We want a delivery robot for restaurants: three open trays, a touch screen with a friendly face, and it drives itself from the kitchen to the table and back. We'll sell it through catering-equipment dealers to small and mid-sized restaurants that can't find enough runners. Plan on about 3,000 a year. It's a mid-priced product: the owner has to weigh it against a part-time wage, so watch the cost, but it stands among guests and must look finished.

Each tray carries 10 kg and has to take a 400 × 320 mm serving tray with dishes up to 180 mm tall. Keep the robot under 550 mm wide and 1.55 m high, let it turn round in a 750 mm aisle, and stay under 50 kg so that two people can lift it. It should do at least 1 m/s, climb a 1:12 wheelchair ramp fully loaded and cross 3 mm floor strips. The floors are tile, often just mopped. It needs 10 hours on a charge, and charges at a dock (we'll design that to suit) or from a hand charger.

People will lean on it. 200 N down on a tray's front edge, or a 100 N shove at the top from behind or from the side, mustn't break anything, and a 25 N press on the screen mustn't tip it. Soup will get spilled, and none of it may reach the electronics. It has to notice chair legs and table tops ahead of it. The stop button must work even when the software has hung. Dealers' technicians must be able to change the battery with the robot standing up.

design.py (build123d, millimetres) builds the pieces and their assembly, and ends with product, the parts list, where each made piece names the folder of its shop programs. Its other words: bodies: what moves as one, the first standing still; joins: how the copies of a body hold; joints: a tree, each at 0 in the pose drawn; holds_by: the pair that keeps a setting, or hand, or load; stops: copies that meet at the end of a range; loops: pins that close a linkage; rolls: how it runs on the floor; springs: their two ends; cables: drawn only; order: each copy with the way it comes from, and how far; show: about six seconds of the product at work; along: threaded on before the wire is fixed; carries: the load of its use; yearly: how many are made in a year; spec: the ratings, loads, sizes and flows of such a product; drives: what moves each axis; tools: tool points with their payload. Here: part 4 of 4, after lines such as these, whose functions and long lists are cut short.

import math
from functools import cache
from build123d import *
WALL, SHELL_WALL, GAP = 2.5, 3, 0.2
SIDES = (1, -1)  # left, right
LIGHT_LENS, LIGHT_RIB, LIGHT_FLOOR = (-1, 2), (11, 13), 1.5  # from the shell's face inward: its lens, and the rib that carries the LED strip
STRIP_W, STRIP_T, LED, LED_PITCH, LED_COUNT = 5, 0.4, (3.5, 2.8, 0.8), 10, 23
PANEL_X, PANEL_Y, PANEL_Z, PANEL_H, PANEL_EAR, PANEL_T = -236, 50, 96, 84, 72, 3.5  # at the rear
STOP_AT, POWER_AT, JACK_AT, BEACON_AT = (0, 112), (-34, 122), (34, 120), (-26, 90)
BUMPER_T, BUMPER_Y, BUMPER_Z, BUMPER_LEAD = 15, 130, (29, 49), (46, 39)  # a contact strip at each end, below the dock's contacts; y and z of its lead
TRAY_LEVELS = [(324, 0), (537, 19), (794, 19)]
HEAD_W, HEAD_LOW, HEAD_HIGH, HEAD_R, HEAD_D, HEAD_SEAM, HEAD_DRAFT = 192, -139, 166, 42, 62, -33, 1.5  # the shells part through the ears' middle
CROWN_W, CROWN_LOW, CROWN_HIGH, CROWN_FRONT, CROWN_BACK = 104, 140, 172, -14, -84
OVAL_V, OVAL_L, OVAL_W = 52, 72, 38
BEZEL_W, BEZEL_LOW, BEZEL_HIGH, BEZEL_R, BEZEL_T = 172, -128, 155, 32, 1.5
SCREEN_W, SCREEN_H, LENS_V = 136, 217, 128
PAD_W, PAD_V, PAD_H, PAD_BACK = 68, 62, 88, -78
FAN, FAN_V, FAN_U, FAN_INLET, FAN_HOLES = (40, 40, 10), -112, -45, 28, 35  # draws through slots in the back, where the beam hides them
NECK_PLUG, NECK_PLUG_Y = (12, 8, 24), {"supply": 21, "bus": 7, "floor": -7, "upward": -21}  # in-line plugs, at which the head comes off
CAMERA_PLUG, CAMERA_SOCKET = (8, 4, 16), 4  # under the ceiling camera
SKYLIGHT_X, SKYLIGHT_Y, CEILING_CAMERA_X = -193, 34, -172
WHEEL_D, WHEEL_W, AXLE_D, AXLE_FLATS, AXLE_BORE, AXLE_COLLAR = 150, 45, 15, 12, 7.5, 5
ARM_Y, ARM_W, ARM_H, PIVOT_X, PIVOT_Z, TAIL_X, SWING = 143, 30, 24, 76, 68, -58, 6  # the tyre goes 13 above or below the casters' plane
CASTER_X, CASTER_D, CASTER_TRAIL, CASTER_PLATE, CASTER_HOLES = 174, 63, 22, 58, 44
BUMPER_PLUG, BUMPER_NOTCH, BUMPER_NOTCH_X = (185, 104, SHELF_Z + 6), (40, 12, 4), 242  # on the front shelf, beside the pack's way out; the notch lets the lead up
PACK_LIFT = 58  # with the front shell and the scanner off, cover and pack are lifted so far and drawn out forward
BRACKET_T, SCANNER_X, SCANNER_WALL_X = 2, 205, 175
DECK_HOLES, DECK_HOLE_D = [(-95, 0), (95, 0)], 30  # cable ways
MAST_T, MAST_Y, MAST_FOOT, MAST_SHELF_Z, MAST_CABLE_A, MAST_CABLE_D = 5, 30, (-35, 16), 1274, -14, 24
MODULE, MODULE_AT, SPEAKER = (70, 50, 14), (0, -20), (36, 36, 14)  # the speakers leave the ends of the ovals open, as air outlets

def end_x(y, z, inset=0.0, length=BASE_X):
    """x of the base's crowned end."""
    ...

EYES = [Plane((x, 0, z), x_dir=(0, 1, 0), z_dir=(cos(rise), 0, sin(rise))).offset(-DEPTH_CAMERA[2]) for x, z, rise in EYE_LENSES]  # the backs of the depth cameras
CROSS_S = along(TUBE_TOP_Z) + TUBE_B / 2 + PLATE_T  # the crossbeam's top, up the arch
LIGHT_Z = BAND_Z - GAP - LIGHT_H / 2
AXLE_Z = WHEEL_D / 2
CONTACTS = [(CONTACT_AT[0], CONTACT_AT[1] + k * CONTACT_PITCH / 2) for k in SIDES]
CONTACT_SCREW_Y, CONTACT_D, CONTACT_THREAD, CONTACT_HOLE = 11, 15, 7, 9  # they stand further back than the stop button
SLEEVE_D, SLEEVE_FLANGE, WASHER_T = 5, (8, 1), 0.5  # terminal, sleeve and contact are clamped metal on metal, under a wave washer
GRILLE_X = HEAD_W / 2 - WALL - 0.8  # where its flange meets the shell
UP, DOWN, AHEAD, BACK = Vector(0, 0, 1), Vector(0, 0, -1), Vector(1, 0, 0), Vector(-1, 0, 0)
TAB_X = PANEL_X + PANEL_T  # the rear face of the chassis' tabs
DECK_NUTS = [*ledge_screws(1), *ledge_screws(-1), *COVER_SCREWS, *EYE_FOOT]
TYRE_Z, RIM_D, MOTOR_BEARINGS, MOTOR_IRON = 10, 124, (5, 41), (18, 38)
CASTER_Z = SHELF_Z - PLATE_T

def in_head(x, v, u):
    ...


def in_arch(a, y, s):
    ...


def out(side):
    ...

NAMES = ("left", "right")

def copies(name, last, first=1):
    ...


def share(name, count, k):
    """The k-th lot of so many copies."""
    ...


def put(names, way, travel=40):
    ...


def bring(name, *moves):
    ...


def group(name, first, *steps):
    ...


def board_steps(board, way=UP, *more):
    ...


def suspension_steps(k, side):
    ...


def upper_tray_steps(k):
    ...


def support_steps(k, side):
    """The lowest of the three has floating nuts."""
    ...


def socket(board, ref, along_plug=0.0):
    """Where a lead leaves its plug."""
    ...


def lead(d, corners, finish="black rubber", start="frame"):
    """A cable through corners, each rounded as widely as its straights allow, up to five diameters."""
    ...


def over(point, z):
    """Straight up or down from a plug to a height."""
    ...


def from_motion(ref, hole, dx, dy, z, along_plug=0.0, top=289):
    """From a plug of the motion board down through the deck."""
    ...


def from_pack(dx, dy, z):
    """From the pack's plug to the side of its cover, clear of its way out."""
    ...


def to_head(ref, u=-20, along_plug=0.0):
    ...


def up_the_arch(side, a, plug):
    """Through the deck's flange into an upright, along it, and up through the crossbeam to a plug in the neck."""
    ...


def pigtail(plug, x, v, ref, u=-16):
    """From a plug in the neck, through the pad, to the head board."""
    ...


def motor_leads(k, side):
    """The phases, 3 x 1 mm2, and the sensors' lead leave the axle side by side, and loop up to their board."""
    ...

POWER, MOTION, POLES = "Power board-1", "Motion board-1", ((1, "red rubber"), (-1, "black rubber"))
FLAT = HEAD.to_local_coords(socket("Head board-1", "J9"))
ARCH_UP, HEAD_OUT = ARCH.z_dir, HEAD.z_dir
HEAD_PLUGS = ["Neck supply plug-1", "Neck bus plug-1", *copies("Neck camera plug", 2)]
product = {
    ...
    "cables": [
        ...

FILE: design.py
        lead(3.6, [*from_pack(0, -3.6, 132), (-105, -95, 132), *over(socket(POWER, "J1", -3.6), 140)[::-1]]),
        lead(1.6, [*from_pack(3, 0, 136), (-115, -95, 136), *over(socket(POWER, "J10"), 125)[::-1]], "white rubber"),
        lead(7, [*over(socket(POWER, "J3"), 185), *over(socket("Drive board-1", "J1"), 200)[::-1]], "red rubber"),
        lead(7, [*over(socket(POWER, "J2"), 172), *over(socket("Drive board-2", "J1"), 196)[::-1]], "red rubber"),
        *motor_leads(0, 1), *motor_leads(1, -1),
        lead(4.5, [*from_motion("J1", 0, 1, 0, 204), *over(socket(POWER, "J5"), 204)[::-1]], "orange rubber"),
        lead(4, [*from_motion("J2", 0, 4, 7, 215), *over(socket("Drive board-1", "J4"), 215)[::-1]], "blue rubber"),
        lead(4, [*from_motion("J3", 0, 4, -7, 215), *over(socket("Drive board-2", "J4"), 215)[::-1]], "blue rubber"),
        *[lead(1.6, [*from_motion("J6", 0, -7, -5 - k, 230, k * 1.25, 282.5 + k), *over(Vector(-end_x(y, z, LIGHT_RIB[0] - 1.2), y, z), 230)[::-1]], finish)
          for k, finish in POLES for y, z in [(-105 - k * 1.25, LIGHT_Z + STRIP_W / 2)]],
        lead(3.5, [*from_motion("J4", 1, 4, 4, 200), (125, 104, 200), (125, 104, 125), (SCANNER_X, 80, 125), (SCANNER_X, 30, 125)], "grey rubber"),
        lead(4, [*from_motion("J7", 0, -7, 4, 222), (-196, BEACON_AT[0], 222), (-203, *BEACON_AT), (PANEL_X + 18, *BEACON_AT)], "grey rubber"),
        lead(2.5, [(-end_x(*BUMPER_LEAD), -BUMPER_LEAD[0], BUMPER_LEAD[1]), (-222, -BUMPER_LEAD[0], BUMPER_LEAD[1]), (-222, -BUMPER_LEAD[0], 118), *over(socket(POWER, "J11"), 118)[::-1]], "grey rubber"),
        lead(2.5, [(end_x(*BUMPER_LEAD), *BUMPER_LEAD), (232, *BUMPER_LEAD), (232, BUMPER_PLUG[1], BUMPER_LEAD[1]), (232, *BUMPER_PLUG[1:]), (BUMPER_PLUG[0] + NECK_PLUG[2], *BUMPER_PLUG[1:])], "grey rubber"),
        lead(2.5, [BUMPER_PLUG, (130, *BUMPER_PLUG[1:]), (60, 95, 118), (-105, 95, 118), *over(socket(POWER, "J12"), 118)[::-1]], "grey rubber"),
        lead(3.5, [*from_motion("J5", 1, -5, 5, 222), (8, 95, 222), *up_the_arch(1, 2.4, "bus")], "blue rubber"),
        lead(4.5, [*over(socket(POWER, "J4"), 205), (-8, 95, 205), *up_the_arch(1, -2, "supply")], "orange rubber"),
        lead(4, [EYES[0].origin, EYES[0].offset(-8).origin, *[(DECK_HOLES[1][0] - 3, -6, z) for z in (285, 210)], (4, -90, 210), *up_the_arch(-1, -2.2, "floor")], "grey rubber"),
        lead(4, [EYES[1].origin, EYES[1].origin + BACK * 30, *[(DECK_HOLES[1][0] + 4, -6, z) for z in (276, 210)], (10, -90, 210), *up_the_arch(-1, 2.2, "upward")], "grey rubber"),
        lead(3.5, pigtail("bus", 0, -6, "J2"), "blue rubber"), lead(4.5, pigtail("supply", 6, 0, "J1"), "orange rubber"),
        lead(4, pigtail("floor", -3, 5, "J3", -11), "grey rubber"), lead(4, pigtail("upward", -6, -2, "J11"), "grey rubber"),
        *[lead(d, [(PANEL_X + depth, y, z), (x, y, z), (x, y, top), *over(socket(POWER, ref), top)[::-1]], finish)
          for (y, z), d, depth, x, top, ref, finish in ((STOP_AT, 4, 24, -198, 140, "J6", "yellow rubber"), (POWER_AT, 3, 20, -206, 148, "J7", "grey rubber"), (JACK_AT, 3, 13, -208, 144, "J9", "black rubber"))],
        *[lead(2.6, [(TAB_X + SLEEVE_FLANGE[1] + WASHER_T + 2.4, y + CONTACT_SCREW_Y, z), (x, y + CONTACT_SCREW_Y, z), (x, 48, 104), (x, 48, top), *over(socket(POWER, "J8", k * 2), top)[::-1]], finish)
          for (y, z), k, x, top, finish in zip(CONTACTS, SIDES, (-219, -213), (134, 128), ("red rubber", "black rubber"))],
        lead(3, [(CEILING_CAMERA_X, 0, MAST_SHELF_Z + CAMERA_SOCKET - CAMERA_PLUG[2]), (CEILING_CAMERA_X, 0, 1238), in_head(4, PAD_V + 4, -112), in_head(4, PAD_V + 4, -11), *to_head("J4", -11)], "grey rubber"),
        lead(2.5, [in_head(0, LENS_V, -BEZEL_T - 6), in_head(0, LENS_V, -24), *to_head("J5", -24)], "grey rubber"),
        lead(2.5, [in_head(-25, CROWN_HIGH - WALL - GAP - 3, HEAD_SEAM), in_head(-25, 120, HEAD_SEAM), in_head(-50, 60, -24), in_head(-62, -20, -24), *to_head("J6", -24)], "grey rubber"),
        *[lead(1.4, [in_head(side * (GRILLE_X - 1.5 - SPEAKER[2]), OVAL_V, u), in_head(side * 64, OVAL_V, u), *to_head(ref, u, k * 1.25)], finish)
          for side, ref in zip(SIDES, ("J7", "J8")) for k, finish in POLES for u in [-26 - k * 1.25]],
        *[lead(1.2, [in_head(-FAN[0] / 2, v, FAN_U + 5), in_head(x, v, FAN_U + 5), in_head(x, v, -26), *to_head("J10", -26, -2 * k)], finish)
          for k, finish in (*POLES, (0, "yellow rubber")) for x, v in [(-36 - 2 * k, FAN_V + 8 - 2 * k)]],
        lead(0.3, [in_head(FLAT.X, v, u) for v, u in ((FLAT.Y - 3, FLAT.Z - 1), (FLAT.Y - 8, FLAT.Z - 1), (FLAT.Y - 8, -20), (-20, -20), (-20, -BEZEL_T - 4.5))], "white rubber"),  # the display's flat cable, with slack to lift the face
    ],
    "order": [
        {"put": ["Chassis-1"]}, put(copies("Caster nut", 8), UP), put(copies("Shelf nut", 6) + copies("Shelf standoff", 6) + copies("Battery cover nut", 4), DOWN), put(copies("Tab nut", 4), AHEAD, 15),
        *suspension_steps(0, 1), *suspension_steps(1, -1),
        *[step for k in range(1, 5) for step in (put([f"Caster {part}-{k}" for part in ("plate", "fork", "roller")], DOWN, 60), put(share("Caster screw", 4, k - 1), DOWN, 90))],
        put(copies("Side rail", 2), UP, 100), put(copies("Rail screw", 4), UP, 100),
        *board_steps(POWER), put(copies("Board screw", 6), UP), put("Bumper plug-1", UP),
        group("rear panel", "Rear panel-1", put(["Stop button-1", "Power button-1", "Main switch-1", "Dock sensor-1", "Charge socket-1", *copies("Charge contact", 2)], BACK),
              put(["Stop button nut-1", "Power button nut-1", "Dock sensor nut-1", "Charge socket nut-1", *copies("Contact sleeve", 4)], AHEAD),
              put(copies("Contact washer", 4), AHEAD), put(copies("Contact screw", 4), AHEAD)),
        put("@rear panel", BACK, 50), put(copies("Panel screw", 4), BACK),
        put(copies("Post", 4), UP, 100), put(copies("Post screw", 4), DOWN, 90),
        group("deck", "Deck-1", put(copies("Deck nut", len(DECK_NUTS)) + copies("Deck standoff", 4), DOWN, 20), put(share("Flange nut", 4, 0), out(-1), 15), put(share("Flange nut", 4, 1), out(1), 15),
              put(copies("Deck bushing", 2) + copies("Drive standoff", 8), UP), put("Flange bushing-1", out(-1), 15), put("Flange bushing-2", out(1), 15),
              *board_steps("Drive board-1", DOWN), *board_steps("Drive board-2", DOWN), put(copies("Board screw", 14, 7), DOWN)),
        put("@deck", UP, 100), put(copies("Post screw", 8, 5) + copies("Bracket screw", 8, 5), UP),
        *board_steps(MOTION), put(copies("Board screw", 18, 15), UP),
        group("depth cameras", "Camera bracket-1", put(copies("Depth camera", 2), AHEAD), *[put(share("Depth camera screw", 4, k), out(side), 12) for k, side in enumerate(SIDES)]),
        put("@depth cameras", UP), put(copies("Sensor bracket screw", 4, 3), UP),
        *[step for k, (name, side) in enumerate(zip(NAMES, SIDES)) for step in (
            group(f"{name} upright", f"{name.title()} upright-1", put(share("Rivet nut", 6, k), out(-side), 20), put(share("Upright dowel", 8, k), out(-side), 30), put(f"Tube grommet-{k + 1}", out(-side), 15)),
            put(f"@{name} upright", out(side), 60), put(share("Foot bolt", 4, k), out(side)))],
        group("crossbeam", "Crossbeam-1", put(copies("Crossbeam nut", 8), ARCH_UP), put(copies("Cap nut", 2), -ARCH_UP)), put("@crossbeam", ARCH_UP), put(copies("Crossbeam bolt", 8), -ARCH_UP),
        put("Arch cap-1", ARCH_UP, 200), put(copies("Cap screw", 2), ARCH_UP),
        group("head bracket", "Head bracket-1", put("Neck bushing-2", -HEAD_OUT, 15), put("Ceiling camera-1", UP), put(copies("Ceiling camera screw", 2), DOWN, 20)), put("@head bracket", ARCH_UP, 60),
        group("neck bracket", "Neck bracket-1", {"put": copies("Head bracket nut", 4), "path": [list(ARCH_UP * 4), [60, 0, 8]]}, bring("Neck bushing-1", ARCH_UP * 8, (60, 0, 8)),
              put(copies("Neck nut", 2) + HEAD_PLUGS, AHEAD, 15)),
        bring("@neck bracket", ARCH_UP * 29, (-120, 0, 0)), put(copies("Head bracket screw", 4), -ARCH_UP),
        bring("Beam cover-1", ARCH_UP * -163, (200, 0, 0)), put(copies("Beam screw", 4), -ARCH_UP, 70),
        bring("Left inner skin-1", out(-60)), bring("Right inner skin-1", out(60)),
        group("light", "Light bar-1", bring("LED strip-1", BACK * 2, UP * 15)), group("rear shell", "Rear shell-1", put("@light", BACK, 30), put("Bumper strip-1", BACK, 30)), put("@rear shell", BACK, 280),
        put("Band-1", BACK, 320), {"put": copies("Shell screw", 8, 5), "path": [[0, 0, 40], [-300, 0, 0]]},
        # The pack goes in from the front with the robot standing and the main switch off, and is changed the same way
        group("battery", "Battery-1", put(copies("Battery pad", 2), UP, 10)), *[bring(name, UP * PACK_LIFT, AHEAD * 350) for name in ("@battery", "Battery cover-1")],
        put(copies("Battery cover screw", 4), UP, 100), put("Battery plug-1", AHEAD, 20),
        group("scanner", "Scanner bracket-1", put("Slot liner-1", AHEAD), put(copies("Liner screw", 2), BACK), put("Laser scanner-1", AHEAD, 80), put(copies("Scanner screw", 2), BACK)),
        put("@scanner", AHEAD, 120), put(copies("Sensor bracket screw", 2), UP, 100),
        group("front shell", "Front shell-1", put("Bumper strip-2", AHEAD, 30)), put("@front shell", AHEAD, 280), put(copies("Shell screw", 4), UP),
        bring("Top cover-1", ARCH_UP * 200, (600, 0, 0)), put(copies("Top cover screw", 4), UP, 60),
        *[step for k, (name, side) in enumerate(zip(NAMES, SIDES)) for step in (
            put(f"{name.title()} outer skin-1", out(side)), put(share("Skin screw", 6, k), out(-side)), *support_steps(k, side))],
        group("head", "Head back-1", *board_steps("Head board-1", HEAD_OUT, "Computer module-1"), put(copies("Head board screw", 4), HEAD_OUT, 50),
              put("Fan-1", HEAD_OUT), put(copies("Fan screw", 2), HEAD_OUT),
              *[step for k, side in enumerate(SIDES, 1) for step in (group(f"speaker {k}", f"Grille-{k}", put(f"Speaker-{k}", out(-side), 20)), put(f"@speaker {k}", HEAD_OUT, 50))],
              put("Microphone strip-1", HEAD_OUT),
              group("face", "Head front-1", put("Display-1", HEAD_OUT, 20), put("Bezel-1", HEAD_OUT, 20), put("Front camera-1", -HEAD_OUT)), put("@face", HEAD_OUT, 50), put(copies("Head screw", 4), -HEAD_OUT, 60)),
        put("@head", HEAD_OUT, 80), put(copies("Head mount screw", 4), -HEAD_OUT, 20), put("Ceiling camera plug-1", DOWN, 15),
        group("neck", "Neck-1", put("Skylight-1", UP, 10)), put("@neck", BACK, 140), put(copies("Neck screw", 2), BACK),
        bring("Lower tray-1", (0, 0, 20), (600, 0, 0)), put(copies("Tray screw", 4), UP), bring("Lower mat-1", (0, 0, 30), (600, 0, 0)), *upper_tray_steps(0), *upper_tray_steps(1),
    ],
    "show": [{"move": {"roll": 800}, "seconds": 2.5}, {"light": True, "seconds": 0.8},
             {"move": {f"swivel {k}": 180 for k in range(1, 5)}, "seconds": 0.6}, {"move": {"roll": 0}, "seconds": 2.2}],
    "spec": {"size": [532, 476, 1375], "grams": 39000, "volts": 25.2, "watts": 52, "run_hours": 10,  # the mass is an estimate: 37 to 40 kg
             # A hand on the top tray's edge; a shove at head and arch, which would tip the robot; a hard push on the screen's corner; a blow on the stop button; a loaded wheel and a front caster at a threshold.
             "loads": [{"on": "Upper tray-2", "newtons": 200, "way": [0, 0, -1], "at": [250, 0, TRAY_LEVELS[2][0]]},
                       {"on": "Head back-1", "newtons": 100, "way": [1, 0, 0], "at": list(in_head(0, CROWN_LOW + 15, CROWN_BACK))},
                       {"on": "Crossbeam-1", "newtons": 100, "way": [0, 1, 0], "at": list(in_arch(0, 0, CROSS_S))},
                       {"on": "Display-1", "newtons": 50, "way": list(-HEAD_OUT), "at": list(in_head(SCREEN_W / 2 - 10, SCREEN_H / 2 - 10, 0))},
                       {"on": "Caster plate-1", "newtons": 350, "way": [0, 0, 1], "at": [CASTER_X, ARM_Y, CASTER_Z]},
                       {"on": "Stop button-1", "newtons": 200, "way": [1, 0, 0], "at": [PANEL_X - 14, *STOP_AT]},
                       {"on": "Motor axle-1", "newtons": 450, "way": [0, 0, 1], "at": [0, ARM_Y + ARM_W / 2 + TYRE_Z + WHEEL_W / 2, AXLE_Z]}]},
}
